Subject: Joint reducer for our new arm

Hello,

We build industrial robots and need a precision reducer for the shoulder of our next arm, 10,000 a year. It comes without a motor. Ours brings its own pinion, which enters from the rear on the centre line: 16 teeth, module 1.75, 20 degrees, shift +0.35, 32.7 mm over the tips.

The ratio is 81, with 784 N m at 15 rpm at the output. An emergency stop reaches 3,920 N m. The output also carries the arm itself: 2,150 N m of tilting moment and 7.84 kN of thrust. We want 6,000 hours at rated torque and speed, and no more than 1 arcminute of backlash. The unit may be 95 mm long and weigh 16 kg.

The castings on both sides exist. The base has a 190 H7 bore, a 222 mm seat for your flange and sixteen M8 threads on a 204 mm circle. The arm has a 158 H7 recess and takes six M14 screws (class 12.9, about 76 kN each) on a 118 mm circle, in three even pairs, 26 degrees within a pair. A 6 mm pin sits midway in one pair, at a radius of 69.5 mm. Both castings are closed and machined where they meet the unit. We choose screw lengths and the pinion's place on its shaft to suit you.

The robots work indoors in any position, and grease must not leak. Our fitters swap whole units at the customer's plant, so a unit that has seized in its bore must come out without levering on the castings.

We aim to pay no more than 700 euros. We understand that you have machining, gear cutting, sheet metal, welding and moulding in house, with foundries, forges, press shops, heat treaters, grinders and bearing makers as suppliers.

Regards,
Purchasing, robot arms

**Design reasoning**

Heights below are from the flange's front face, positive toward the arm.

**1. What sizes the unit**

The emergency stop, five times rated torque, sizes teeth, screws and static bearing loads. Rated torque for 6,000 h sizes the rolling bearings. One arcminute at a radius of 75 mm is only 0.022 mm, so play decides how the pieces are finished.

**2. Carrying 3,920 N m inside a 190 mm bore**

Walls leave about 150 mm for a ring of teeth. A planetary train of 9 x 9 would have a last sun of 150 / 8 = 18.75 mm, say 15 teeth of module 1.25. Each of its three meshes would take 3,920 / 9 / (3 x 0.0094) = 15.5 kN. On teeth 24 mm wide, with a form factor of 3, that is about 1,550 MPa. They break.

A cycloidal stage spreads the load. Lobed discs orbit inside a ring of pins, and about half the pins push at once, equal to some ten at full lever. With two discs, the most loaded pin takes about 1,960 / (10 x 0.0546) = 3.6 kN.

**3. Reaching 81 from a 16-tooth pinion**

The pinion turns three spur gears, each on a crankshaft that drives the discs. The ratio is 1 + gear teeth / 16 x pins.

- 40 teeth and 32 pins: cranks at 49 mm, gear tips at 85 mm, outside the arm's recess, which ends at 79 mm.
- 20 teeth and 64 pins: cranks at 31.5 mm, where 40 mm bearing bores reach to 11.5 mm from the centre, into the pinion's path.
- 32 teeth and 40 pins: cranks at 42 mm, tips at 71 mm. This fits.

**4. Two discs, one drawing**

Two discs in opposite phase cancel each other's out-of-balance force and leave only a small couple. A third would add 12 mm and make the unit 104 mm long. Each has 39 lobes, a throw of 1.4 mm and a thickness of 11.9 mm. The lobes stand a quarter pitch off the crank bores, so the same disc turned over serves as the second. The 36 mm centre bore leaves 33.2 mm free at full throw, for a 32.7 mm pinion.

**5. Crank bearings in 12 mm of width**

In an emergency stop each eccentric takes 1,960 / (3 x 0.042) = 15.6 kN from torque and up to 12 kN from the pins' side push, together 27.6 kN. Needle cages of 26 x 40 x 12 hold 33 kN. They run straight on crank and disc, as separate rings would take the room of the rollers. Both surfaces are therefore case-hardened. Taper bearings 32203 carry the crank ends. The 30203 would save 8 mm of length, but its static rating, near 19 kN, is below the 19.9 kN that it would see in an emergency stop.

**6. Bearing the arm's tilt**

Two angular contact bearings, 148 x 176 x 17, sit on either side of the pins, 41 mm apart. Back to back, their 40-degree contact lines spread this to 41 + 162 x tan 40 = 177 mm, so tilting loads each with 2,150 / 0.177 = 12.1 kN. Face to face the spread would be 95 mm and the load 22.6 kN. A spacer picked 0.03 mm thicker than the gauged room sets about 10 kN of preload. The inner rings also keep the pins from wandering endways.

**7. Six M14 threads beside three gears**

The gears sit in 68 mm pockets in the carrier's face, which keeps the unit short. Each M14 hole is 43.2 mm from a gear's axis, so a plain pocket would leave 2.2 mm of wall. The thread's outward pressure is 76,000 x tan 30 / (pi x 12.7 x 20) = 55 MPa, which puts about 300 MPa in that wall, near the iron's yield point. A 26 mm boss round each thread gives 6 mm and about 90 MPa; at the first turn, where the boss slopes away, it is 4 mm and at most 150 MPa. The first 4 mm of each hole are plain, because the land at the rim is only 1.1 mm. Gear tips clear the bosses by 1.0 mm.

**8. Joining the carrier behind the discs**

Three posts pass through windows in the discs to a rear plate. About half the torque crosses this joint: 1,960 N m. Six M10 screws hold at most 6 x 35 kN x 0.15 x 0.052 m = 1,640 N m by friction; three taper pins take the rest (320 / (3 x 0.038) = 2.8 kN each, about 35 MPa in shear) and locate the plate. One pin stands 2 mm further in, so the plate fits one way only.

The price aim settles the material. Posts, pockets and bosses come from a sand mould in ductile iron, where a steel forging would need them cut from solid.

**9. Keeping grease in and getting the unit out**

A lip seal runs on the carrier's 158 mm rim, and an O-ring seals the rear pilot with 23% squeeze. The robot's closed castings do the rest; the joint with the arm has no seal of ours and needs sealing compound at the rim, on both sides of the friction shim (section 12). A rear cover of our own, 5 mm of steel, would add 1.1 kg and another joint. Two M10 threads in the flange let screws push the unit off its seat. They can't free the carrier from the arm's recess, so the rear plate's centre bore has an M36 x 1.5 thread, whose 34.4 mm core lets the pinion pass. A forcing screw in it pushes on the arm's closed wall. We supply the screw as a fitters' tool, which isn't in the model yet; its stem is 24 mm wide, to pass between the gears, and 81 mm long, to move the arm by the 13 mm that the carrier stands out of the housing. There are no cables or hoses.

**10. Making the pieces**

- Housing, 42CrMo4: forged, tempered, turned, seats ground; pin grooves form-ground last, from those seats.
- Carrier and rear plate, ductile iron: sand cast, machined, pinned together, then bearing seats ground in one clamping. They stay a pair.
- Discs, 16MnCr5: forged, milled with stock, carburised, bores ground, lobes form-ground from the bores.
- Cranks, 16MnCr5: turned, splined, eccentrics milled, carburised, ground. One topped spline tooth is the datum for both eccentrics.
- Gears, 16MnCr5: turned, broached, hobbed, carburised, honed. One shallow spline gap lets them on only in time.
- Pins, 100Cr6: headed from wire, hardened, ground and sorted.
- Washers, spring steel: stamped. Spacer, 100Cr6: turned from tube, hardened, ground in grades.
- Bought: bearings, needle cages, seal, O-ring, circlips, screws, taper pins, friction shims.

**11. Assembly and service**

1. Front circlips into the carrier; then, with its face down, cups, main bearing and housing.
2. Cranks with front needles, washers and cones, held in phase by a splined fixture.
3. Front disc, forty pins, rear needles, second disc, washers, cones.
4. Rear plate with spacer and bearing; taper pins by hand, screws, then pins driven home.
5. Rear cups, and circlips chosen by thickness for preload.
6. Turn over: gears between circlips, then the seal. Last, the O-ring.

The taper pins have M6 threads for a puller, so the plate can come off again.

**12. Check against the brief**

- Ratio 81: met, 1 + 32 / 16 x 40.
- Length 95 mm: met, 92 mm.
- Mass 16 kg: met, about 15.3 kg summed from the pieces.
- Pinion, screw circles and pin: met, with 33.2 mm free for 32.7 mm, sixteen holes on 204 mm, six M14 on 118 mm and the pin at 69.5 mm. The pinion must cover heights 26.5 to 34.5 mm.
- Pilots: drawn at 190 and 158 mm, but their tolerances for the H7 bores must still be set.
- 6,000 h: missed by basic calculation. Needles see about 4.2 kN on average over a turn: (33.5 / 4.2)^(10/3) x 10^6 / (60 x 600) = 28,000 h each, 5,700 h for the set of six. The taper bearings, at 784 / (6 x 0.042) = 3.1 kN and a catalogue rating near 28 kN, give at most 8,700 h for six, before the discs' side push is counted; 30203, rated near 23 kN, would give 4,500 h. Both sets share the unit's life, so each must last 6,000 x 2^(8/9) = 11,100 h. For the needles that would take 33.5 x (11,100 / 5,700)^0.3 = 40.9 kN, more than 12 mm of width can hold, so carbonitrided rollers must prove twice the basic life on test. The taper bearings would need 28 x (11,100 / 8,700)^0.3 = 30.1 kN even without the side push, so they too must be tested to 11,100 h, and first give way to a make or size rated above that. Needles that fail would need rollers 10.5 x (40.9 / 33.5)^(9/7) = 13.6 mm long and a unit of about 98 mm and over 16 kg, which the buyer would have to allow.
- 3,920 N m: to be tested. The arm's screws grip 6 x 76 kN x 0.15 x 0.059 m = 4,036 N m, only 3% over, and 1% when the thrust pulls the arm away. A slip would let the arm swing on into someone, so a diamond-coated friction shim comes in each unit's box and must go between carrier and arm; its grip and sealing need tests. It ships loose, so the model below leaves it out. With the discs' side push, 30203 taper bearings would see about 15.6 + 12 x 12 / 33.5 = 19.9 kN, slightly above a catalogue static rating near 19 kN. The 32203 sit 4 mm further apart and see 15.6 + 12 x 12 / 37.5 = 19.4 kN; their rollers, a third longer, hold about 19 x 16 / 12 = 25 kN. The base's M8 screws must each clamp 3,920 / (16 x 0.15 x 0.102) + 7,840 / 16 = 16,500 N; we ask the buyer to confirm a class that does, such as 10.9.
- Tilting and thrust: to be tested with the bearing maker, once life and static safety are worked out for tilt, thrust and preload together.
- Backlash 1 arcminute: to be tested. Lobes 0.41, needles 0.16, splines 0.11 and gears 0.21 add up to 0.89, but only with form-ground lobes and grooves.
- Grease tightness: to be tested. The weak spot is the arm's face, where the land outside the gear pockets is under 2 mm wide. Grease could also creep into the M14 holes, so their screws need compound too.
- Removal without levering: met at the base's bore, by the jacking threads. At the arm's recess the forcing screw in the rear plate does it. The screw enters where the motor sat; whether the base's opening there lets it through must be checked.
- 700 euros: not costed; quotes for 10,000 a year must be added up before release. Cast iron halves, one disc drawing, headed pins and stamped washers serve it; form grinding works against it.

Open points:

- The shim's tests, and the life tests of taper bearings and needles: these hold up the release.
- The pilots' tolerances, a higher-rated taper bearing, the main bearings' calculation, the class of the M8 screws and the quotes: to be settled before release.
- The base's opening for the forcing screw: to be checked before the first delivery.

design.py (build123d, millimetres) builds the pieces and their assembly, and ends with product, the parts list, where each made piece names the folder of its shop programs. Its other words: bodies: what moves as one, the first standing still; joins: how the copies of a body hold; joints: a tree, each at 0 in the pose drawn; loops: pins that close a linkage; couples: gears, screws, belts and cables; order: each copy with the way it comes from, and how far; show: about six seconds of the product at work; stands: false if it is held, hung or bolted down; mounted: what a wall, door or bench holds; part_of: the larger machine; yearly: how many are made in a year; spec: the ratings, loads, sizes and flows of such a product.

FILE: design.py
"""RV cycloidal joint reducer: 222 mm frame, three cranks, ratio 81, 784 N m at 15 rpm.

The large pieces and the cranks are built about z, with z = 0 on the flange's front face and +z toward the gears.
"""
import math

from build123d import *


LEAD = 0.5  # lead-in of seats and bores
EDGE = 1  # chamfer of outer edges, and of the mouths of mounting holes
DRILL_POINT = 140
TAP_RUN_OUT = 3.5  # pitches that a blind hole is drilled past its thread

# Housing
FLANGE_D = 222
FLANGE_T = 24
COLLAR_D = 186
COLLAR_FRONT = 27
COLLAR_FILLET = 2
PILOT_D, PILOT_FILLET = 190, 1
COLLAR_REAR = -43
ORING_BORE, ORING_CORD = 183.74, 3.53  # AS568-263
ORING_GROOVE_D, ORING_GROOVE_W, ORING_Z = 184.6, 4.8, -35  # the casting's bore squeezes the cord by 23%
BOLT_CIRCLE = 204
BOLTS = 16
BOLT_HOLE = 9  # for M8, ISO 273 medium
JACK_THREAD, JACK_PITCH = 10, 1.5  # thread
JACK_ANGLES = (112.5, 292.5)
SHOULDER_D = 166  # the main bearings' outer rings bear outside it
LAND_RELIEF = 0.5  # keeps the pin land off the inner rings

# Cycloid stage
PINS = 40
LOBES = PINS - 1
PIN_CIRCLE = 150
PIN_D = 6
PIN_PLAY = 0.004  # the pins turn in their grooves
# Pins are sorted in steps of 0.001, to 0.003 either way. A unit's class is worked out beforehand from its gauged grooves and discs. The middle one is drawn
PIN_CHAMFER = 0.4
THROW = 1.4
STAGE_FRONT = -1
STAGE_HALF = 12  # room for one disc
STAGE_MIDDLE = STAGE_FRONT - STAGE_HALF
STAGE_REAR = STAGE_MIDDLE - STAGE_HALF
END_PLAY = 0.1
DISC_T = STAGE_HALF - END_PLAY
PIN_L = 2 * DISC_T
RELIEF_CIRCLE, RELIEF_PIN = 0.05, 0.03  # taken off the generating radii: 0.02 free at tip and root, 0.003 on the flank
# Backlash at the output with lobes and grooves form-ground, in arcmin: lobes 0.41, needles 0.16, splines 0.11, spur teeth 0.21; together 0.9, where the frame allows 1
LOBE_PHASE = 90 / LOBES  # a quarter pitch off the crank bores, so that one disc turned over is the other
DISC_BORE = 36  # passes the pinion's tips at full throw
DISC_MARK_D, DISC_MARK_R, DISC_MARK_ANGLE = 2, 60, 38  # a dimple on the face that looks away from the other disc
WINDOW_CLEAR = THROW + 0.6

# Main bearings: thin-section angular contact in this frame's own size, back to back
MAIN_BORE, MAIN_OD, MAIN_W = 148, 176, 17
MAIN_BALL, MAIN_BALLS = 8, 51
MAIN_PITCH = (MAIN_BORE + MAIN_OD) / 2
MAIN_SEAT = MAIN_BORE + 0.02  # k6
MAIN_HOUSED = MAIN_OD - 0.04  # N7
MAIN_PRELOAD = 0.03  # the carrier screws close the pair by so much: about 10 kN on the balls
SPACER_ROOM = 2  # between inner ring and rear plate, with the balls just touching
SPACER_T = SPACER_ROOM + MAIN_PRELOAD  # graded from 1.9 to 2.15 in steps of 0.01, and picked by the gauged room; drawn into the ring that it presses
SPACER_BORE = MAIN_BORE + 0.3

# Oil seal
SEAL_OD = 178
SEAL_W = 10
SEAL_OVERSIZE, SEAL_LIP_GRIP = 0.35, 1  # on the diameter
SEAL_FACE = 26.5
SEAL_RIB_PAIRS, SEAL_RIB_CIRCLE, SEAL_RIB_GAP = 20, 168.5, 4
SEAL_RIB = (2, 0.8, 0.3)

# Output carrier
CRANKS = 3
CRANK_R = 42
CRANK_ANGLES = [360 * (k + 0.5) / CRANKS for k in range(CRANKS)]
POST_ANGLES = [360 * k / CRANKS for k in range(CRANKS)]
CARRIER_D = 158
CARRIER_FACE = 40
CARRIER_SHOULDER = STAGE_FRONT + MAIN_W
CARRIER_GAP = 3  # from the discs to either half of the carrier
CARRIER_BACK = STAGE_FRONT + CARRIER_GAP
CENTRE_BORE = 34  # passes the robot's input pinion
CENTRE_CHAMFER = 1.5
POCKET_D = 68
POCKET_FLOOR = 24
POCKET_FILLET = 1
RECESS_D = 65  # round the pinion, between the three pockets
RECESS_STEP_D, RECESS_STEP_DEPTH = 69, 4
OUTPUT_CIRCLE, OUTPUT_SPREAD = 118, 13
OUTPUT_THREAD, OUTPUT_PITCH = 14, 2  # thread
MOUTH_D, MOUTH_CHAMFER = 14.5, 0.3  # plain, so that no thread bears on the narrow land beside a pocket
MOUTH_DEPTH = 4
OUTPUT_THREAD_L, OUTPUT_RUN_OUT = 20, 3  # the run-out in pitches
OUTPUT_DEPTH = MOUTH_DEPTH + OUTPUT_THREAD_L
# A boss backs each output thread where it passes a gear pocket, so the pocket is fully round only at its rim
BOSS_D, BOSS_BLEND, BOSS_RAMP = 26, 10, 5
LOCATOR_R, LOCATOR_D = 69.5, 6
LOCATOR_DEPTH = 12
POST_OUTER_R, POST_INNER_R, POST_FLANK_R, POST_CORNER_R = 62, 28, 28, 6
POST_END = STAGE_REAR - CARRIER_GAP

# Rear plate and its fasteners
LENGTH = 92
PLATE_REAR = CARRIER_FACE - LENGTH
PLATE_RIM_D = 156
PLATE_SHOULDER = STAGE_REAR - MAIN_W - SPACER_ROOM
FORCING_THREAD, FORCING_PITCH = 36, 1.5  # thread in the centre bore, for a screw that pushes the arm off; its core passes the pinion
NOTCH_D, NOTCH_R = 16, 82.5  # in the rim, for a puller's claws behind spacer and inner ring
DISH_D, DISH_DEPTH = 132, 2
DISH_FLOOR = PLATE_REAR + DISH_DEPTH
SCREW_D, SCREW_PITCH, SCREW_L, SCREW_HEAD_D, SCREW_HEAD_H, SCREW_KEY = 10, 1.5, 35, 16, 10, 8  # ISO 4762, class 12.9; 70 N m, with threadlocker
SCREW_R, SCREW_SPREAD = 52, 14
SCREW_HOLE, SCREW_SINK = 11, 18
SCREW_SEAT = DISH_FLOOR + SCREW_HEAD_H
SCREW_THREAD_DEPTH = 25
DOWEL_D, DOWEL_L, DOWEL_TAPER = 10, 32, 50  # taper pins ISO 8736, 1 : 50
DOWEL_THREAD, DOWEL_PITCH, DOWEL_THREAD_DEPTH = 6, 1, 10  # for a puller; with the pins out, the plate lifts off
DOWEL_GRIP = 0.02  # driven 1 mm past hand-tight
DOWEL_RADII = (37, 39, 39)  # one stands further in, so the plate fits one way only
DOWEL_TIP = POST_END + DOWEL_L / 2
DOWEL_SEAT_END = DOWEL_TIP + 2
DOWEL_DRILL, DOWEL_HOLE_DEPTH = 9.8, 21

# Crank bearings
TAPER_BORE, TAPER_OD, TAPER_T, TAPER_CONE_W, TAPER_CUP_W = 17, 40, 17.25, 16, 14  # 32203, ISO 355
CUP_SEAT = TAPER_OD - 0.03  # N7
TAPER_CORNER, TAPER_ROLLER, TAPER_ROLLERS = 1, 5.4, 14
TAPER_ANGLE, TAPER_LEAN, TAPER_APEX, TAPER_REACH = 13.134, 11.054, -64.176, 74.325
NEEDLE_BORE, NEEDLE_OD, NEEDLE_L, NEEDLES = 26, 40, 10.5, 13  # C 33.5 kN and C0 33 kN, against 4.2 kN at rated torque and 27.6 kN in an emergency stop
NEEDLE_PLAY = 0.002  # on the diameter, at most: each set's class is picked for its gauged eccentric and bore
WASHER_BORE, WASHER_OD, WASHER_T = 17.1, 46, 1.5  # reaches past the undercut onto the journal, and guides both the needle cage and the disc
CUP_FRONT = STAGE_FRONT + WASHER_T + TAPER_T  # the cups' backs
CUP_REAR = STAGE_REAR - WASHER_T - TAPER_T
# The bore circlips are chosen by thickness, 1.45 to 1.85: the front ones centre the discs, the rear ones set the preload
BORE_CLIP_T, BORE_CLIP_GROOVE, BORE_CLIP_SLOT = 1.75, 42.5, 1.85  # DIN 472, 40
GROOVE_FRONT = CUP_FRONT + BORE_CLIP_T - BORE_CLIP_SLOT  # inner flanks; each circlip bears on the outer one, so the cranks have no end float
GROOVE_REAR = CUP_REAR - BORE_CLIP_T + BORE_CLIP_SLOT
BORE_CLIP_LUG, BORE_CLIP_B, BORE_CLIP_HOLE, BORE_CLIP_GAP = 5.8, 3.9, 2.5, 7

# Spur gears. The robot's pinion has 16 teeth and the opposite shift: ratio 1 + 32 / 16 x 40 = 81
GEAR_MODULE, GEAR_TEETH, GEAR_SHIFT, GEAR_BACKLASH = 1.75, 32, -0.35, 0.07
PRESSURE_ANGLE = 20
GEAR_TIP_D = 58.3
GEAR_W = 8
GEAR_FACE = 34.5
GEAR_BACK = GEAR_FACE - GEAR_W
GEAR_DISH_D, GEAR_DISH_FLOOR_D, GEAR_DISH = 35, 32, 0.5
GEAR_CHAMFER = 0.3

# Crankshafts
SPLINE_MODULE, SPLINE_TEETH, SPLINE_SHIFT, SPLINE_ANGLE, SPLINE_D = 1.5, 10, 0.2, 25, 16
SPLINE_PLAY = 0.01  # across a tooth, at most: gears and cranks are gauged over pins after hardening, and paired
SPLINE_TIP_CLEAR = 0.1
MASTER_R = 7.4  # the tooth over the front eccentric is topped, and one gap of the gear is as shallow, so the gear goes on in time or not at all
MASTER_GAP_ANGLE = 360 / SPLINE_TEETH  # from the gear's first tooth
HUB_ROOT_CLEAR = 0.825  # leaves the gear a bore of 13.5
CRANK_FRONT = 39
SPLINE_START = 24
NECK_D, NECK_FILLET = 11.5, 1  # run-out for the hob
JOURNAL_D = TAPER_BORE + 0.01  # k6
JOURNAL_L = 16.5
CRANK_REAR = STAGE_REAR - JOURNAL_L
UNDERCUT_W = 1  # half-round run-out for the wheel, which ends inside the washer's bore
WAIST_D, WAIST_W = 21.5, 1.5  # between the eccentrics
CENTRE_PILOT, CENTRE_MOUTH, CENTRE_DEPTH = 3.15, 6.7, 7  # DIN 332 A
CLIP_T, CLIP_GROOVE, CLIP_SLOT = 1, 15.2, 1.1  # DIN 471, 16
CLIP_LUG, CLIP_B, CLIP_HOLE, CLIP_WIDE, CLIP_GAP = 3.7, 2.2, 1.7, 3.4, 3.3
HUB_FACE = GEAR_FACE - GEAR_DISH
CLIP_SLOTS = (GEAR_BACK - CLIP_T, HUB_FACE + CLIP_T - CLIP_SLOT)  # lower flanks of the two grooves; each circlip bears on the flank away from the gear, which has no end float

CARRIER_ANGLE = -6
THROW_ANGLE = -LOBES * (CARRIER_ANGLE + LOBE_PHASE)  # where the front disc lies deepest in the pins
GEAR_ANGLE = THROW_ANGLE - MASTER_GAP_ANGLE
CLIP_ANGLES = (185, 180, 215)  # where the outer circlips open
SEAL_ANGLE = 8

ON_BASE = (Align.CENTER, Align.CENTER, Align.MIN)


def polar(radius, angle):
    return radius * math.cos(math.radians(angle)), radius * math.sin(math.radians(angle))


CRANK_SPOTS = [polar(CRANK_R, a) for a in CRANK_ANGLES]
BOLT_SPOTS = [polar(BOLT_CIRCLE / 2, 360 * (k + 0.5) / BOLTS) for k in range(BOLTS)]
JACK_SPOTS = [polar(BOLT_CIRCLE / 2, a) for a in JACK_ANGLES]
PIN_SPOTS = [polar(PIN_CIRCLE / 2, 360 * k / PINS) for k in range(PINS)]
OUTPUT_SPOTS = [polar(OUTPUT_CIRCLE / 2, a + side * OUTPUT_SPREAD) for a in POST_ANGLES for side in (-1, 1)]
SCREW_SPOTS = [polar(SCREW_R, a + side * SCREW_SPREAD) for a in POST_ANGLES for side in (-1, 1)]
DOWEL_SPOTS = [polar(r, a) for r, a in zip(DOWEL_RADII, POST_ANGLES)]
NOTCH_SPOTS = [polar(NOTCH_R, a) for a in POST_ANGLES]
DISC_MARK_SPOT = polar(DISC_MARK_R, DISC_MARK_ANGLE)


def point_height(d, angle=DRILL_POINT):
    return d / 2 / math.tan(math.radians(angle / 2))


def half_section(*corners):
    """The section of a round piece, from corners (diameter, z) or (diameter, z, chamfer); a negative chamfer is a fillet."""
    with BuildSketch(Plane.XZ) as section:
        Polygon(*[(c[0] / 2, c[1]) for c in corners], align=None)
        for d, z, size in (c for c in corners if len(c) == 3):
            corner = section.vertices().sort_by_distance((d / 2, z, 0))[0]
            chamfer(corner, size) if size > 0 else fillet(corner, -size)
    return section.sketch


def hole(*corners):
    """The room of a stepped hole along z, from the corners (diameter, z) of its wall."""
    with BuildPart() as room:
        ends = [(0, z) for d, z, *_ in (corners[-1], corners[0]) if d]
        revolve(half_section(*corners, *ends), Axis.Z)
    return room.part


def through_hole(d, z0, z1, lead0, lead1):
    """A hole from z0 up to z1 with a chamfer at each mouth."""
    return hole((d + 2 * lead0, z0), (d, z0 + lead0), (d, z1 - lead1), (d + 2 * lead1, z1))


def blind_hole(d, face, depth, lead, way, pitch=0, run_out=TAP_RUN_OUT):
    """A blind hole that goes from a face along way; with a pitch it is tapped so deep and drilled further."""
    core, drilled = d - pitch, depth + run_out * pitch
    wall = [(d + 2 * lead, 0), (d, lead), *([(d, depth), (core, depth)] if pitch else []), (core, drilled), (0, drilled + point_height(core))]
    return hole(*[(across, face + way * deep) for across, deep in wall])


def dowel_seat(z, lead=0.0):
    """The corner (diameter, z) of a taper pin's seat, which runs through the rear plate into a post."""
    return DOWEL_D - DOWEL_GRIP + (DOWEL_TIP - z) / DOWEL_TAPER + 2 * lead, z


def involute_flank(module, teeth, shift, angle, tip_d, thinner=0.0, root_clear=0.0):
    """One flank of the tooth on +x, root to tip, as (radius, angle)."""
    pressure = math.radians(angle)
    pitch_r = module * teeth / 2
    base_r, root_r = pitch_r * math.cos(pressure), pitch_r + module * (shift - 1.25) + root_clear
    half = (module * (math.pi / 2 + 2 * shift * math.tan(pressure)) - thinner) / (2 * pitch_r) + math.tan(pressure) - pressure
    start = max(base_r, root_r + 0.2)
    radii = [start + (tip_d / 2 - start) * (k / 6) ** 1.5 for k in range(7)]
    flank = [(r, math.degrees(half - math.tan(math.acos(base_r / r)) + math.acos(base_r / r))) for r in radii]
    return [(root_r, flank[0][1]), *flank]


def toothed(teeth, flank):
    """The outline of a wheel with a tooth on +x."""
    pitch = 360 / teeth
    (root_r, root_a), (tip_r, tip_a) = flank[0], flank[-1]
    with BuildSketch() as wheel:
        with BuildLine():
            for a in (k * pitch for k in range(teeth)):
                for side in (-1, 1):
                    points = [polar(r, a + side * half) for r, half in flank]
                    Line(*points[:2])
                    Spline(*points[1:])
                ThreePointArc(polar(tip_r, a - tip_a), polar(tip_r, a), polar(tip_r, a + tip_a))
                ThreePointArc(polar(root_r, a + root_a), polar(root_r, a + pitch / 2), polar(root_r, a + pitch - root_a))
        make_face()
    return wheel.sketch


GEAR_FLANK = involute_flank(GEAR_MODULE, GEAR_TEETH, GEAR_SHIFT, PRESSURE_ANGLE, GEAR_TIP_D + 2 * GEAR_CHAMFER, GEAR_BACKLASH)
SPLINE_FLANK = involute_flank(SPLINE_MODULE, SPLINE_TEETH, SPLINE_SHIFT, SPLINE_ANGLE, SPLINE_D + 2 * LEAD, SPLINE_PLAY)
HUB_FLANK = involute_flank(SPLINE_MODULE, SPLINE_TEETH, SPLINE_SHIFT, SPLINE_ANGLE, SPLINE_D + 2 * SPLINE_TIP_CLEAR, root_clear=HUB_ROOT_CLEAR)


def lobe_point(lobe, stock=0.0):
    """A point of the disc's rim, so many lobes past the first root: the shortened epitrochoid, less a pin's radius."""
    t = 2 * math.pi * lobe / LOBES
    circle_r, pin_r = PIN_CIRCLE / 2 - RELIEF_CIRCLE, PIN_D / 2 - PIN_PLAY - RELIEF_PIN - stock
    centre = Vector(circle_r * math.cos(t) - THROW * math.cos(PINS * t), circle_r * math.sin(t) - THROW * math.sin(PINS * t))
    outward = Vector(circle_r * math.cos(t) - THROW * PINS * math.cos(PINS * t), circle_r * math.sin(t) - THROW * PINS * math.sin(PINS * t))
    return (centre - outward.normalized() * pin_r).rotate(Axis.Z, LOBE_PHASE)


def posts(grow=0.0):
    """The three rounded triangles between the cranks: the carrier's posts or, grown, the discs' windows."""
    with BuildSketch() as shapes:
        Circle(POST_OUTER_R + grow)
        Circle(POST_INNER_R - grow, mode=Mode.SUBTRACT)
        with Locations(*CRANK_SPOTS):
            Circle(POST_FLANK_R - grow, mode=Mode.SUBTRACT)
        corners = [v for v in shapes.vertices() if min(abs(math.dist((v.X, v.Y), c) - POST_FLANK_R + grow) for c in CRANK_SPOTS) < 0.001]
        fillet(corners, POST_CORNER_R + grow)
    return shapes.sketch


def gear_pockets(grow=0.0):
    """The three pockets at the height of the gears: round, less the bosses of the output threads."""
    with BuildSketch() as shapes:
        with Locations(*CRANK_SPOTS):
            Circle(POCKET_D / 2 + grow)
        with Locations(*OUTPUT_SPOTS):
            Circle(BOSS_D / 2 - grow, mode=Mode.SUBTRACT)
        corners = [v for v in shapes.vertices() if all(min(abs(math.dist((v.X, v.Y), c) - r) for c in spots) < 0.001
                                                       for spots, r in ((CRANK_SPOTS, POCKET_D / 2 + grow), (OUTPUT_SPOTS, BOSS_D / 2 - grow)))]
        fillet(corners, BOSS_BLEND + grow)
    return shapes.sketch


def make_housing():
    land_front, land_rear, seal_seat = STAGE_FRONT - LAND_RELIEF, STAGE_REAR + LAND_RELIEF, SEAL_FACE - SEAL_W
    groove_front, groove_rear = ORING_Z + ORING_GROOVE_W / 2, ORING_Z - ORING_GROOVE_W / 2
    with BuildPart() as housing:
        revolve(half_section(
            (SEAL_OD, COLLAR_FRONT, LEAD), (COLLAR_D, COLLAR_FRONT, EDGE), (COLLAR_D, 0, -COLLAR_FILLET), (FLANGE_D, 0, EDGE),
            (FLANGE_D, -FLANGE_T, EDGE), (PILOT_D, -FLANGE_T, -PILOT_FILLET), (PILOT_D, groove_front), (ORING_GROOVE_D, groove_front),
            (ORING_GROOVE_D, groove_rear), (PILOT_D, groove_rear), (PILOT_D, COLLAR_REAR, EDGE), (MAIN_HOUSED, COLLAR_REAR, LEAD),
            (MAIN_HOUSED, STAGE_REAR), (SHOULDER_D, STAGE_REAR), (SHOULDER_D - 2 * LAND_RELIEF, land_rear), (PIN_CIRCLE, land_rear),
            (PIN_CIRCLE, land_front), (SHOULDER_D - 2 * LAND_RELIEF, land_front), (SHOULDER_D, STAGE_FRONT), (MAIN_HOUSED, STAGE_FRONT),
            (MAIN_HOUSED, seal_seat, LEAD), (SEAL_OD, seal_seat)), Axis.Z)
        with Locations(*PIN_SPOTS):  # half-round grooves of the ring pins, finished last, true to the ground bearing seats
            add(through_hole(PIN_D, land_rear, land_front, PIN_CHAMFER, PIN_CHAMFER), mode=Mode.SUBTRACT)
        with Locations(*BOLT_SPOTS):
            add(through_hole(BOLT_HOLE, -FLANGE_T, 0, LEAD, EDGE), mode=Mode.SUBTRACT)
        with Locations(*JACK_SPOTS):
            add(through_hole(JACK_THREAD, -FLANGE_T, 0, LEAD, LEAD), mode=Mode.SUBTRACT)
    return housing.part


def crank_bore(inner, outer, groove):
    """A cup's seat from the inner to the outer face of a carrier half, with the circlip's groove behind the cup."""
    way = math.copysign(1, outer - inner)
    groove_end = groove + way * BORE_CLIP_SLOT
    return hole((CUP_SEAT + 2 * LEAD, inner), (CUP_SEAT, inner + way * LEAD), (CUP_SEAT, groove), (BORE_CLIP_GROOVE, groove),
                (BORE_CLIP_GROOVE, groove_end), (CUP_SEAT, groove_end), (CUP_SEAT, outer - way * LEAD), (CUP_SEAT + 2 * LEAD, outer))


def make_carrier():
    with BuildPart() as carrier:
        revolve(half_section((0, CARRIER_FACE), (CARRIER_D, CARRIER_FACE, EDGE), (CARRIER_D, CARRIER_SHOULDER, LEAD),
                             (MAIN_SEAT, CARRIER_SHOULDER), (MAIN_SEAT, CARRIER_BACK, LEAD), (0, CARRIER_BACK)), Axis.Z)
        extrude(Pos(0, 0, POST_END) * posts(), CARRIER_BACK - POST_END)
        chamfer(carrier.edges().group_by(Axis.Z)[0], LEAD)
        extrude(Pos(0, 0, POCKET_FLOOR) * gear_pockets(), CARRIER_FACE - POCKET_FLOOR, mode=Mode.SUBTRACT)
        fillet(carrier.edges().filter_by_position(Axis.Z, POCKET_FLOOR - 0.01, POCKET_FLOOR + 0.01), POCKET_FILLET)
        with Locations(*CRANK_SPOTS):  # the rim's chamfer runs on over the bosses, and leads the gear in
            add(hole((POCKET_D + 2 * (LEAD - BOSS_RAMP), CARRIER_FACE - BOSS_RAMP), (POCKET_D + 2 * LEAD, CARRIER_FACE)), mode=Mode.SUBTRACT)
        step = CARRIER_FACE - RECESS_STEP_DEPTH
        add(hole((RECESS_D, POCKET_FLOOR, -POCKET_FILLET), (RECESS_D, step), (RECESS_STEP_D, step, -POCKET_FILLET),
                 (RECESS_STEP_D, CARRIER_FACE - LEAD), (RECESS_STEP_D + 2 * LEAD, CARRIER_FACE)), mode=Mode.SUBTRACT)
        add(through_hole(CENTRE_BORE, CARRIER_BACK, POCKET_FLOOR, LEAD, CENTRE_CHAMFER), mode=Mode.SUBTRACT)
        with Locations(*CRANK_SPOTS):
            add(crank_bore(CARRIER_BACK, POCKET_FLOOR, GROOVE_FRONT), mode=Mode.SUBTRACT)
        with Locations(*OUTPUT_SPOTS):
            add(blind_hole(OUTPUT_THREAD, CARRIER_FACE, OUTPUT_DEPTH, MOUTH_CHAMFER, -1, OUTPUT_PITCH, OUTPUT_RUN_OUT), mode=Mode.SUBTRACT)
            add(blind_hole(MOUTH_D, CARRIER_FACE, MOUTH_DEPTH, MOUTH_CHAMFER, -1), mode=Mode.SUBTRACT)
        with Locations((LOCATOR_R, 0)):
            add(blind_hole(LOCATOR_D, CARRIER_FACE, LOCATOR_DEPTH, EDGE, -1), mode=Mode.SUBTRACT)
        with Locations(*SCREW_SPOTS):
            add(blind_hole(SCREW_D, POST_END, SCREW_THREAD_DEPTH, LEAD, 1, SCREW_PITCH), mode=Mode.SUBTRACT)
        with Locations(*DOWEL_SPOTS):
            drilled = POST_END + DOWEL_HOLE_DEPTH
            add(hole(dowel_seat(POST_END, LEAD), dowel_seat(POST_END + LEAD), dowel_seat(DOWEL_SEAT_END), (DOWEL_DRILL, DOWEL_SEAT_END),
                     (DOWEL_DRILL, drilled), (0, drilled + point_height(DOWEL_DRILL))), mode=Mode.SUBTRACT)
    return carrier.part


def make_rear_plate():
    # Plate and carrier are a matched pair: screwed together and pinned, then their cup seats and main seats are ground in one clamping
    with BuildPart() as plate:
        revolve(half_section((FORCING_THREAD, POST_END, LEAD), (MAIN_SEAT, POST_END, LEAD), (MAIN_SEAT, PLATE_SHOULDER), (PLATE_RIM_D, PLATE_SHOULDER, LEAD),
                             (PLATE_RIM_D, PLATE_REAR, EDGE), (DISH_D + 2 * DISH_DEPTH, PLATE_REAR), (DISH_D, DISH_FLOOR), (FORCING_THREAD, DISH_FLOOR, EDGE)), Axis.Z)
        with Locations(*NOTCH_SPOTS):
            add(hole((NOTCH_D, PLATE_REAR), (NOTCH_D, PLATE_SHOULDER)), mode=Mode.SUBTRACT)
        with Locations(*CRANK_SPOTS):
            add(crank_bore(POST_END, DISH_FLOOR, GROOVE_REAR), mode=Mode.SUBTRACT)
        with Locations(*SCREW_SPOTS):
            add(hole((SCREW_SINK, DISH_FLOOR), (SCREW_SINK, SCREW_SEAT), (SCREW_HOLE, SCREW_SEAT), (SCREW_HOLE, POST_END - LEAD), (SCREW_HOLE + 2 * LEAD, POST_END)), mode=Mode.SUBTRACT)
        with Locations(*DOWEL_SPOTS):
            add(hole(dowel_seat(DISH_FLOOR, LEAD), dowel_seat(DISH_FLOOR + LEAD), dowel_seat(POST_END - LEAD), dowel_seat(POST_END, LEAD)), mode=Mode.SUBTRACT)
    return plate.part


def make_cycloid_disc():  # built about its middle plane
    root, steps = 0.02, 24  # share of a pitch that is a plain arc to each side of a root; points of a lobe
    with BuildPart() as disc:
        with BuildSketch():
            with BuildLine():
                for lobe in range(LOBES):
                    ThreePointArc(lobe_point(lobe - root), lobe_point(lobe), lobe_point(lobe + root))
                    Spline(*[lobe_point(lobe + root + (1 - 2 * root) * (1 - math.cos(math.pi * k / steps)) / 2) for k in range(steps + 1)])
            make_face()
            add(posts(WINDOW_CLEAR), mode=Mode.SUBTRACT)
        extrude(amount=DISC_T / 2, both=True)
        add(through_hole(DISC_BORE, -DISC_T / 2, DISC_T / 2, LEAD, LEAD), mode=Mode.SUBTRACT)
        with Locations(*CRANK_SPOTS):  # outer raceways of the needles
            add(through_hole(NEEDLE_OD, -DISC_T / 2, DISC_T / 2, LEAD, LEAD), mode=Mode.SUBTRACT)
        with Locations(DISC_MARK_SPOT):
            add(hole((0, DISC_T / 2 - point_height(DISC_MARK_D, 90)), (DISC_MARK_D, DISC_T / 2)), mode=Mode.SUBTRACT)
    return disc.part


def make_crankshaft():
    journal_end = STAGE_FRONT + JOURNAL_L
    grooves = [c for z in CLIP_SLOTS for c in ((SPLINE_D, z), (CLIP_GROOVE, z), (CLIP_GROOVE, z + CLIP_SLOT), (SPLINE_D, z + CLIP_SLOT))]
    cone = point_height(CENTRE_MOUTH - CENTRE_PILOT, 60)
    with BuildPart() as crank:
        revolve(half_section((0, SPLINE_START), (SPLINE_D, SPLINE_START), *grooves, (SPLINE_D, CRANK_FRONT, LEAD), (0, CRANK_FRONT)), Axis.Z)
        extrude(toothed(SPLINE_TEETH, SPLINE_FLANK), CRANK_FRONT + LEAD, mode=Mode.INTERSECT)
        with Locations((MASTER_R, 0, SPLINE_START)):  # the master tooth
            Box(SPLINE_D, SPLINE_D, CRANK_FRONT, align=(Align.MIN, Align.CENTER, Align.MIN), mode=Mode.SUBTRACT)
        revolve(half_section(  # journals and neck
            (0, CRANK_REAR), (JOURNAL_D, CRANK_REAR, LEAD), (JOURNAL_D, STAGE_REAR), (WAIST_D + WAIST_W, STAGE_REAR), (WAIST_D + WAIST_W, STAGE_FRONT),
            (JOURNAL_D, STAGE_FRONT), (JOURNAL_D, journal_end, LEAD), (NECK_D, journal_end, -NECK_FILLET), (NECK_D, SPLINE_START), (0, SPLINE_START)), Axis.Z)
        with Locations((0, 0, STAGE_FRONT + UNDERCUT_W / 2), (0, 0, STAGE_REAR - UNDERCUT_W / 2)):  # the undercuts
            Torus(JOURNAL_D / 2, UNDERCUT_W / 2, mode=Mode.SUBTRACT)
        with Locations((0, 0, STAGE_MIDDLE)):  # the waist
            Torus((WAIST_D + WAIST_W) / 2, WAIST_W / 2, mode=Mode.SUBTRACT)
        for side in (1, -1):  # the eccentrics, inner raceways of the needles
            inner, outer = STAGE_MIDDLE + side * WAIST_W / 2, STAGE_MIDDLE + side * STAGE_HALF
            with Locations((side * THROW, 0)):
                add(hole((NEEDLE_BORE, inner), (NEEDLE_BORE, outer - side * LEAD), (NEEDLE_BORE - 2 * LEAD, outer)))
        for end, way in ((CRANK_FRONT, -1), (CRANK_REAR, 1)):
            add(hole((CENTRE_MOUTH, end), (CENTRE_PILOT, end + way * cone), (CENTRE_PILOT, end + way * CENTRE_DEPTH),
                     (0, end + way * (CENTRE_DEPTH + point_height(CENTRE_PILOT)))), mode=Mode.SUBTRACT)
    return crank.part


def make_spur_gear():  # its back lies on z = 0
    with BuildPart() as gear:
        revolve(half_section((0, 0), (GEAR_TIP_D, 0, GEAR_CHAMFER), (GEAR_TIP_D, GEAR_W, GEAR_CHAMFER), (GEAR_DISH_D, GEAR_W),
                             (GEAR_DISH_FLOOR_D, GEAR_W - GEAR_DISH), (0, GEAR_W - GEAR_DISH)), Axis.Z)
        extrude(toothed(GEAR_TEETH, GEAR_FLANK), 2 * GEAR_W, both=True, mode=Mode.INTERSECT)
        with BuildSketch():
            add(toothed(SPLINE_TEETH, HUB_FLANK))
            with PolarLocations(MASTER_R + SPLINE_TIP_CLEAR, 1, MASTER_GAP_ANGLE):  # the shallow gap
                Rectangle(SPLINE_D, SPLINE_D, align=(Align.MIN, Align.CENTER), mode=Mode.SUBTRACT)
        extrude(amount=GEAR_W, mode=Mode.SUBTRACT)
    return gear.part


def make_ring_pin():
    with BuildPart() as pin:
        Cylinder((PIN_D - PIN_PLAY) / 2, PIN_L)
        chamfer(pin.edges().filter_by(GeomType.CIRCLE), PIN_CHAMFER)
    return pin.part


def flat_ring(bore, outside, thickness):
    with BuildPart() as ring:
        with BuildSketch():
            Circle(outside / 2)
            Circle(bore / 2, mode=Mode.SUBTRACT)
        extrude(amount=thickness)
    return ring.part


def make_crank_washer():
    return flat_ring(WASHER_BORE, WASHER_OD, WASHER_T)


def make_preload_spacer():
    with BuildPart() as spacer:
        revolve(half_section((SPACER_BORE, 0, LEAD), (PLATE_RIM_D, 0), (PLATE_RIM_D, SPACER_T), (SPACER_BORE, SPACER_T)), Axis.Z)
    return spacer.part


# Bought parts


def main_ring(bore, outside, lip):
    """A ring of a main bearing; the side toward the pins lies on z = 0, and the outer ring's far shoulder is cut back to lip."""
    with BuildPart() as ring:
        with BuildSketch(Plane.XZ) as section:
            with Locations(((bore + outside) / 4, MAIN_W / 2)):
                Rectangle((outside - bore) / 2, MAIN_W)
            chamfer(section.vertices(), LEAD)
            with Locations((MAIN_PITCH / 2, MAIN_W / 2)):
                Circle(MAIN_BALL * 0.505, mode=Mode.SUBTRACT)
                Rectangle(lip - MAIN_PITCH, MAIN_W / 2, align=(Align.CENTER, Align.MIN), mode=Mode.SUBTRACT)
        revolve(axis=Axis.Z)
    return ring.part


def make_main_bearing_outer_ring():
    return main_ring(MAIN_PITCH + MAIN_BALL * 0.6, MAIN_OD, MAIN_PITCH + MAIN_BALL * 0.95)


def make_main_bearing_inner_ring():
    return main_ring(MAIN_BORE, MAIN_PITCH - MAIN_BALL * 0.6, MAIN_PITCH + MAIN_BALL * 0.5)


def make_main_bearing_balls():
    with BuildPart() as balls:
        with BuildSketch(Plane.XZ):  # the cage
            with Locations((MAIN_PITCH / 2, MAIN_W / 2 + MAIN_BALL * 0.4)):
                Rectangle(MAIN_BALL * 0.35, MAIN_BALL * 0.5)
        revolve(axis=Axis.Z)
        with Locations((0, 0, MAIN_W / 2)):
            with PolarLocations(MAIN_PITCH / 2, MAIN_BALLS):
                Sphere(MAIN_BALL / 2)
    return balls.part


def make_taper_bearing_cup():  # its back lies on z = 0
    slope = math.tan(math.radians(TAPER_ANGLE))
    with BuildPart() as cup:
        Cylinder(TAPER_OD / 2, TAPER_CUP_W, align=ON_BASE)
        fillet(cup.edges().filter_by(GeomType.CIRCLE).sort_by(Axis.Z)[0], TAPER_CORNER)
        Cone(0.04 - TAPER_APEX * slope, 0.04 + (TAPER_CUP_W - TAPER_APEX) * slope, TAPER_CUP_W, align=ON_BASE, mode=Mode.SUBTRACT)
    return cup.part


def make_taper_bearing_cone():  # with rollers and cage; its back lies at z = TAPER_T
    half = math.radians(TAPER_ANGLE - TAPER_LEAN)
    slope = math.tan(math.radians(TAPER_LEAN) - half)
    long, nose = 0.68 * TAPER_CONE_W, TAPER_T - TAPER_CONE_W
    low, high = TAPER_T - 0.87 * TAPER_CONE_W, TAPER_T - 0.19 * TAPER_CONE_W  # the raceway lies between two ribs
    r_low, r_high = (low - TAPER_APEX) * slope + 0.05, (high - TAPER_APEX) * slope + 0.05
    cage, sheet = (TAPER_BORE + TAPER_OD) / 4 + 0.2 * TAPER_ROLLER, 0.12 * TAPER_ROLLER
    flare, rib = 0.41 * TAPER_CONE_W * math.tan(math.radians(TAPER_LEAN)), r_high + 0.35 * TAPER_ROLLER
    with BuildPart() as cone:
        with Locations((0, 0, (low + high) / 2)):
            Cone(cage - flare, cage + flare, 0.82 * TAPER_CONE_W)
            Cone(cage - flare - sheet, cage + flare - sheet, 0.82 * TAPER_CONE_W, mode=Mode.SUBTRACT)
        with Locations(*[Rot(0, 0, 360 * k / TAPER_ROLLERS) * Pos(0, 0, TAPER_APEX) * Rot(0, TAPER_LEAN, 0) * Pos(0, 0, TAPER_REACH) for k in range(TAPER_ROLLERS)]):
            Cone((TAPER_REACH - long / 2) * math.tan(half), (TAPER_REACH + long / 2) * math.tan(half), long)
        with BuildSketch(Plane.XZ):
            Polygon((TAPER_BORE / 2, nose), (r_low + sheet, nose), (r_low + sheet, low), (r_low, low), (r_high, high),
                    (rib, high), (rib, TAPER_T), (TAPER_BORE / 2, TAPER_T), align=None)
        revolve(axis=Axis.Z)
        fillet(cone.edges().filter_by(GeomType.CIRCLE).group_by(Axis.Z)[-1].sort_by(SortBy.RADIUS)[0], TAPER_CORNER)
    return cone.part


def make_needle_cage():  # built about its middle plane
    roller = (NEEDLE_OD - NEEDLE_BORE - NEEDLE_PLAY) / 2
    with BuildPart() as cage:
        with BuildSketch():
            Circle(NEEDLE_OD / 2 - 0.2 * roller)
            Circle(NEEDLE_BORE / 2 + 0.3 * roller, mode=Mode.SUBTRACT)
        extrude(amount=DISC_T / 2, both=True)
        with PolarLocations((NEEDLE_BORE + roller) / 2, NEEDLES):
            Cylinder(roller / 2, NEEDLE_L)
    return cage.part


def make_oil_seal():  # form AS of DIN 3760 in this frame's own size, drawn free with its air side on z = 0; case, spring and rubber are one solid
    r, w = (CARRIER_D - SEAL_LIP_GRIP) / 2, SEAL_W
    room = (SEAL_OD + SEAL_OVERSIZE) / 2 - r
    case = [(0.93, 0), (1, 0.1), (1, 0.9), (0.93, 1), (0.76, 1), (0.72, 0.95), (0.72, 0.28)]
    lip = [(0.3, 0.28), (0.25, 0.42), (0.3, 0.56), (0.3, 0.76), (0.36, 0.8), (0.36, 0.88), (0.3, 0.95), (0.23, 0.95), (0, 0.74), (0, 0.7), (0.2, 0.28)]
    dust_lip = [(0, 0.1), (0, 0.04), (0.24, 0.08), (0.3, 0)]
    with BuildPart() as seal:
        with BuildSketch(Plane.XZ):
            Polygon(*[(r + a * room, b * w) for a, b in case + lip + dust_lip], align=None)
            with Locations((r + 0.34 * room, 0.66 * w)):
                Circle(0.07 * w)  # garter spring
        revolve(axis=Axis.Z)
        with PolarLocations(SEAL_RIB_CIRCLE / 2, SEAL_RIB_PAIRS):
            with Locations((0, -SEAL_RIB_GAP / 2), (0, SEAL_RIB_GAP / 2)):
                Box(*SEAL_RIB, align=(Align.CENTER, Align.CENTER, Align.MAX))
    return seal.part


def make_o_ring():  # drawn free
    with BuildPart() as ring:
        Torus((ORING_BORE + ORING_CORD) / 2, ORING_CORD / 2)
    return ring.part


def make_shaft_circlip():  # its gap is at -y
    inner, across = CLIP_GROOVE / 2, (CLIP_GAP + CLIP_WIDE) / 2
    with BuildPart() as clip:
        with BuildSketch() as flat:
            with Locations((0, 0.2 * CLIP_B)):
                Circle(inner + 0.8 * CLIP_B)  # the ring thins toward its lugs
            with Locations((-across, -0.6 * inner), (across, -0.6 * inner)):
                Rectangle(CLIP_WIDE, inner + CLIP_LUG, align=(Align.CENTER, Align.MAX))
            Circle(inner + CLIP_LUG, mode=Mode.INTERSECT)
            Circle(inner, mode=Mode.SUBTRACT)
            Rectangle(CLIP_GAP, inner + 2 * CLIP_LUG, align=(Align.CENTER, Align.MAX), mode=Mode.SUBTRACT)
            fillet(flat.vertices(), 0.15 * CLIP_B)
            down = math.sqrt((inner + CLIP_LUG - CLIP_HOLE) ** 2 - across**2)
            with Locations((-across, -down), (across, -down)):
                Circle(CLIP_HOLE / 2, mode=Mode.SUBTRACT)
        extrude(amount=CLIP_T)
    return clip.part


def make_bore_circlip():  # its gap is at -y
    outer = BORE_CLIP_GROOVE / 2
    reach, across = outer - BORE_CLIP_LUG + BORE_CLIP_HOLE, BORE_CLIP_GAP / 2 + BORE_CLIP_HOLE
    turn = math.asin(across / reach)
    with BuildPart() as clip:
        with BuildSketch() as flat:
            Circle(outer + BORE_CLIP_B)
            with Locations((0, -0.2 * BORE_CLIP_B)):
                Circle(outer - 0.8 * BORE_CLIP_B, mode=Mode.SUBTRACT)  # the ring thins toward its lugs
            with Locations(Rot(0, 0, math.degrees(turn)) * Pos(-BORE_CLIP_GAP / 4, -outer)):
                Rectangle(2 * BORE_CLIP_HOLE + BORE_CLIP_GAP / 2, 2 * BORE_CLIP_LUG)
            mirror(about=Plane.YZ)
            Circle(outer, mode=Mode.INTERSECT)
            Rectangle(BORE_CLIP_GAP, 2 * outer, align=(Align.CENTER, Align.MAX), mode=Mode.SUBTRACT)
            fillet(flat.vertices(), 0.2 * BORE_CLIP_B)
            with Locations(*[(side * across, -reach * math.cos(turn)) for side in (-1, 1)]):
                Circle(BORE_CLIP_HOLE / 2, mode=Mode.SUBTRACT)
        extrude(amount=BORE_CLIP_T)
    return clip.part


def make_carrier_screw():
    with BuildPart() as screw:
        revolve(half_section((0, -SCREW_L), (SCREW_D, -SCREW_L, 0.6), (SCREW_D, 0), (SCREW_HEAD_D, 0), (SCREW_HEAD_D, SCREW_HEAD_H, 1), (0, SCREW_HEAD_H)), Axis.Z)
        with BuildSketch(Plane.XY.offset(SCREW_HEAD_H)):
            RegularPolygon(SCREW_KEY / 2, 6, major_radius=False)
        extrude(amount=-0.55 * SCREW_HEAD_H, mode=Mode.SUBTRACT)
    return screw.part


def make_dowel():  # its small end lies on z = 0
    with BuildPart() as dowel:
        revolve(half_section((0, 0), (DOWEL_D, 0, EDGE), (DOWEL_D + DOWEL_L / DOWEL_TAPER, DOWEL_L, LEAD), (0, DOWEL_L)), Axis.Z)
        add(blind_hole(DOWEL_THREAD, DOWEL_L, DOWEL_THREAD_DEPTH, LEAD, -1, DOWEL_PITCH), mode=Mode.SUBTRACT)
    return dowel.part

UNIT = Pos(0, 0, FLANGE_D / 2) * Rot(90, 0, 0)
CARRIER = UNIT * Rot(0, 0, CARRIER_ANGLE)
OVER = Rot(180, 0, 0)
AXLES = [CARRIER * Pos(*spot) * Rot(0, 0, -CARRIER_ANGLE) for spot in CRANK_SPOTS]
THROWS = {side: Pos(*polar(side * THROW, THROW_ANGLE), STAGE_MIDDLE + side * STAGE_HALF / 2) for side in (1, -1)}  # front, rear
MAINS = [UNIT * Pos(0, 0, STAGE_FRONT), UNIT * Pos(0, 0, STAGE_REAR) * OVER]
TAPERS = [axle * Pos(0, 0, CUP_FRONT) * OVER for axle in AXLES] + [axle * Pos(0, 0, CUP_REAR) for axle in AXLES]

if __name__ == "__main__":
    disc, crank, gear, pin, washer = make_cycloid_disc(), make_crankshaft(), make_spur_gear(), make_ring_pin(), make_crank_washer()
    outer_ring, inner_ring, balls = make_main_bearing_outer_ring(), make_main_bearing_inner_ring(), make_main_bearing_balls()
    cup, cone, cage = make_taper_bearing_cup(), make_taper_bearing_cone(), make_needle_cage()
    shaft_clip, bore_clip, screw, dowel = make_shaft_circlip(), make_bore_circlip(), make_carrier_screw(), make_dowel()
    assembly = Compound(children=[
        UNIT * make_housing(),  # Housing-1
        CARRIER * make_carrier(),  # Output carrier-1
        CARRIER * make_rear_plate(),  # Rear plate-1
        UNIT * THROWS[1] * Rot(0, 0, CARRIER_ANGLE) * disc,  # Cycloid disc-1
        UNIT * THROWS[-1] * Rot(0, 0, CARRIER_ANGLE) * OVER * disc,  # Cycloid disc-2
        *[axle * Rot(0, 0, THROW_ANGLE) * crank for axle in AXLES],  # Crankshaft
        *[axle * Pos(0, 0, GEAR_BACK) * Rot(0, 0, GEAR_ANGLE) * gear for axle in AXLES],  # Spur gear
        *[UNIT * Pos(*spot, STAGE_MIDDLE) * pin for spot in PIN_SPOTS],  # Ring pin
        *[axle * Pos(0, 0, z) * washer for z in (STAGE_FRONT, STAGE_REAR - WASHER_T) for axle in AXLES],  # Crank washer
        CARRIER * Pos(0, 0, PLATE_SHOULDER) * make_preload_spacer(),  # Preload spacer-1
        *[place * outer_ring for place in MAINS],  # Main bearing outer ring
        *[place * inner_ring for place in MAINS],  # Main bearing inner ring
        *[place * balls for place in MAINS],  # Main bearing balls
        *[place * cup for place in TAPERS],  # Taper bearing cup
        *[place * cone for place in TAPERS],  # Taper bearing cone
        *[axle * THROWS[side] * cage for side in (1, -1) for axle in AXLES],  # Needle cage
        *[place * Pos(0, 0, -BORE_CLIP_T) * bore_clip for place in TAPERS],  # Bore circlip
        *[axle * Pos(0, 0, GEAR_BACK - CLIP_T) * shaft_clip for axle in AXLES],  # Shaft circlip
        *[axle * Pos(0, 0, HUB_FACE) * Rot(0, 0, a + 90) * shaft_clip for axle, a in zip(AXLES, CLIP_ANGLES)],  # Shaft circlip
        *[CARRIER * Pos(*spot, SCREW_SEAT) * OVER * screw for spot in SCREW_SPOTS],  # Carrier screw
        *[CARRIER * Pos(*spot, DOWEL_TIP) * OVER * dowel for spot in DOWEL_SPOTS],  # Dowel
        UNIT * Pos(0, 0, SEAL_FACE) * OVER * Rot(0, 0, SEAL_ANGLE) * make_oil_seal(),  # Oil seal-1
        UNIT * Pos(0, 0, ORING_Z) * make_o_ring(),  # O-ring-1
    ])


def copies(name, *numbers):
    return [f"{name}-{n}" for n in numbers]


def at(place):
    return [round(v, 4) for v in place.position]


def put(names, way):
    return {"put": names, "from": way, "travel": LENGTH}


def tapped(spots, d, pitch, z0, z1):
    return [{"male": False, "d": d, "pitch": pitch, "from": [*spot, z0], "to": [*spot, z1]} for spot in spots]


FRONT, REAR = [0, -1, 0], [0, 1, 0]
THREE, SIX = range(1, CRANKS + 1), range(1, 2 * CRANKS + 1)
REAR_THREE = [k + CRANKS for k in THREE]
MAIN_PARTS = ("Main bearing outer ring", "Main bearing inner ring", "Main bearing balls")
MAIN_BEARING = {"bought": f"angular contact ball bearing {MAIN_BORE} x {MAIN_OD} x {MAIN_W}, 40 deg, for RV reducers", "material": "bearing steel 100Cr6", "finish": "ground steel"}
TAPER_BEARING = {"bought": "taper roller bearing 32203, 17 x 40 x 17.25", "material": "bearing steel 100Cr6", "finish": "ground steel"}
CIRCLIP = {"material": "spring steel", "finish": "blackened spring steel"}
RATED_NM, THRUST_N, TILTING_NM, TILTING_ARM = 784, 7840, 2150, 500

# The unit comes without motor, pinion, brake or encoder, so it has no drives and no cables: the robot's pinion turns the spur gears.
# Its centre and rear are open: the robot's castings close the grease room, the rear one over the O-ring, and the grease goes in there.
product = {
    "name": "RV cycloidal joint reducer, 222 mm frame, ratio 81",
    "yearly": 10000,
    "part_of": "industrial robot joint",
    "stands": False,
    "mounted": ["Housing-1"],
    "pieces": {
        "Housing": {"folder": "housing", "material": "alloy steel 42CrMo4", "finish": "ground steel"},
        "Output carrier": {"folder": "carrier", "material": "ductile iron", "finish": "ground steel",
                           "threads": tapped(SCREW_SPOTS, SCREW_D, SCREW_PITCH, POST_END, POST_END + SCREW_THREAD_DEPTH)
                           + tapped(OUTPUT_SPOTS, OUTPUT_THREAD, OUTPUT_PITCH, CARRIER_FACE - MOUTH_DEPTH, CARRIER_FACE - OUTPUT_DEPTH)},
        "Rear plate": {"folder": "rear_plate", "material": "ductile iron", "finish": "ground steel"},
        "Cycloid disc": {"folder": "cycloid_disc", "material": "case-hardening steel 16MnCr5", "finish": "ground steel"},
        "Crankshaft": {"folder": "crankshaft", "material": "case-hardening steel 16MnCr5", "finish": "ground steel"},
        "Spur gear": {"folder": "spur_gear", "material": "case-hardening steel 16MnCr5", "finish": "#7a7073 steel"},
        "Ring pin": {"folder": "ring_pin", "material": "bearing steel 100Cr6", "finish": "ground steel"},
        "Crank washer": {"folder": "crank_washer", "material": "spring steel", "finish": "bright steel"},
        "Preload spacer": {"folder": "preload_spacer", "material": "bearing steel 100Cr6", "finish": "ground steel"},
        "Main bearing outer ring": {**MAIN_BEARING, "grams": 270},
        "Main bearing inner ring": {**MAIN_BEARING, "grams": 270},
        "Main bearing balls": {**MAIN_BEARING, "grams": 115},
        "Taper bearing cup": {**TAPER_BEARING, "grams": 32},
        "Taper bearing cone": {**TAPER_BEARING, "grams": 68},
        "Needle cage": {"bought": f"needle roller bearing, cage assembly {NEEDLE_BORE} x {NEEDLE_OD} x {STAGE_HALF}, crowned and carbonitrided rollers in classes of 0.001, for RV reducers",
                        "material": "bearing steel 100Cr6", "finish": "bright steel", "grams": 49},
        "Bore circlip": {"bought": "bore circlip DIN 472 40 x 1.75, groove 42.5 x 1.85, graded by thickness", **CIRCLIP, "grams": 5},
        "Shaft circlip": {"bought": "shaft circlip DIN 471 16 x 1, groove 15.2 x 1.1", **CIRCLIP, "grams": 0.8},
        "Carrier screw": {"bought": f"ISO4762 M{SCREW_D}x{SCREW_L}", "finish": "blackened steel"},
        "Dowel": {"bought": f"taper pin ISO 8736 A {DOWEL_D} x {DOWEL_L}, ground, tapped M{DOWEL_THREAD}", "material": "steel C45", "finish": "ground steel", "grams": 18},
        "Oil seal": {"bought": f"rotary shaft seal {CARRIER_D} x {SEAL_OD} x {SEAL_W}, type AS, FKM", "material": "rubber FKM", "finish": "#6b2d30 rubber", "grams": 90},
        "O-ring": {"bought": f"ORING {ORING_BORE}x{ORING_CORD}", "material": "rubber NBR", "finish": "black rubber"},
    },
    "bodies": {
        "housing": ["Housing-1"],
        "carrier": ["Output carrier-1", "Rear plate-1", "Preload spacer-1", *copies("Main bearing inner ring", 1, 2), *copies("Main bearing balls", 1, 2),
                    *copies("Taper bearing cup", *SIX), *copies("Bore circlip", *SIX), *copies("Carrier screw", *SIX), *copies("Dowel", *THREE)],
        **{f"crank {k}": [f"Crankshaft-{k}", f"Spur gear-{k}", *(c for name in ("Taper bearing cone", "Crank washer", "Needle cage", "Shaft circlip") for c in copies(name, k, k + CRANKS))] for k in THREE},
        "front disc": ["Cycloid disc-1"],
        "rear disc": ["Cycloid disc-2"],
    },
    "joins": [  # "snap": the circlips are sprung into their grooves with pliers, and the O-ring is stretched over the pilot into its own
        ["Oil seal-1", "Housing-1", "press"],
        ["O-ring-1", "Housing-1", "snap"],
        *[[f"Main bearing outer ring-{k}", "Housing-1", "press"] for k in (1, 2)],
        ["Main bearing inner ring-1", "Output carrier-1", "press"],
        ["Main bearing inner ring-2", "Rear plate-1", "press"],
        *[[f"Dowel-{k}", half, "press"] for k in THREE for half in ("Output carrier-1", "Rear plate-1")],
        *[[f"Taper bearing cup-{k}", "Output carrier-1" if k in THREE else "Rear plate-1", "press"] for k in SIX],
        *[[cone_copy, f"Crankshaft-{k}", "press"] for k in THREE for cone_copy in copies("Taper bearing cone", k, k + CRANKS)],
        *[[f"Bore circlip-{k}", "Output carrier-1" if k in THREE else "Rear plate-1", "snap"] for k in SIX],
        *[[clip_copy, f"Crankshaft-{k}", "snap"] for k in THREE for clip_copy in copies("Shaft circlip", k, k + CRANKS)],
    ],
    "joints": [
        {"name": "output", "type": "hinge", "on": "housing", "moves": "carrier", "at": at(UNIT), "axis": FRONT},
        *[{"name": f"crank {k}", "type": "hinge", "on": "carrier", "moves": f"crank {k}", "at": at(AXLES[k - 1]), "axis": FRONT} for k in THREE],
        *[{"name": name, "type": "hinge", "on": "crank 1", "moves": name, "at": at(AXLES[0] * THROWS[side]), "axis": FRONT} for name, side in (("front disc", 1), ("rear disc", -1))],
    ],
    "loops": [{"between": [name, f"crank {k}"], "at": at(AXLES[k - 1] * THROWS[side]), "axis": FRONT} for name, side in (("front disc", 1), ("rear disc", -1)) for k in THREE[1:]],
    "couples": [{"follows": "output", "drive": "crank 1", "ratio": -1 / PINS, "between": ["Cycloid disc-1", f"Ring pin-{round(THROW_ANGLE * PINS / 360) + 1}"]}],
    "order": [
        {"put": ["Output carrier-1"]},
        put(copies("Bore circlip", *THREE), FRONT),
        put(copies("Taper bearing cup", *THREE), REAR),
        put([f"{name}-1" for name in MAIN_PARTS], REAR),
        put(["Housing-1"], REAR),
        *[step for k in THREE for step in (  # the fixture's three splined sockets take the master teeth, and hold all throws the same way
            {"group": f"crank set {k}", "steps": [{"put": [f"Crankshaft-{k}"]}, *[put([f"{name}-{k}"], FRONT) for name in ("Needle cage", "Crank washer", "Taper bearing cone")]]},
            put([f"@crank set {k}"], REAR))],
        put(["Cycloid disc-1"], REAR),  # dimple toward the gears
        put(copies("Ring pin", *range(1, PINS + 1)), REAR),
        put(copies("Needle cage", *REAR_THREE), REAR),
        put(["Cycloid disc-2"], REAR),  # dimple toward the rear
        put(copies("Crank washer", *REAR_THREE), REAR),
        put(copies("Taper bearing cone", *REAR_THREE), REAR),
        {"group": "rear half", "steps": [{"put": ["Rear plate-1"]}, put(["Preload spacer-1"], FRONT), put([f"{name}-2" for name in MAIN_PARTS], FRONT)]},
        put(["@rear half"], REAR),
        put(copies("Dowel", *THREE), REAR),  # hand-tight, and driven home once the screws have drawn the plate down
        put(copies("Carrier screw", *SIX), REAR),
        put(copies("Taper bearing cup", *REAR_THREE), REAR),
        put(copies("Bore circlip", *REAR_THREE), REAR),
        put(copies("Shaft circlip", *THREE), FRONT),
        put(copies("Spur gear", *THREE), FRONT),  # the shallow gap over the master tooth
        put(copies("Shaft circlip", *REAR_THREE), FRONT),
        put(["Oil seal-1"], FRONT),
        put(["O-ring-1"], REAR),
    ],
    "show": [{"move": {"crank 1": 360}, "seconds": 2}, {"move": {"crank 1": -180 * PINS}, "seconds": 4, "steady": True}],
    "spec": {"size": [FLANGE_D, LENGTH, FLANGE_D], "grams": 15300,
             "mates": [["Housing-1", f"PCD {BOLT_CIRCLE}"], ["Output carrier-1", f"PCD {OUTPUT_CIRCLE}"]],
             "loads": [{"joint": "output", "newton_metres": RATED_NM}, {"on": "Output carrier-1", "newtons": THRUST_N, "way": REAR},
                       {"on": "Output carrier-1", "newtons": 1000 * TILTING_NM / TILTING_ARM, "way": [0, 0, -1], "at": at(UNIT * Pos(0, 0, STAGE_MIDDLE + TILTING_ARM))}]},
}
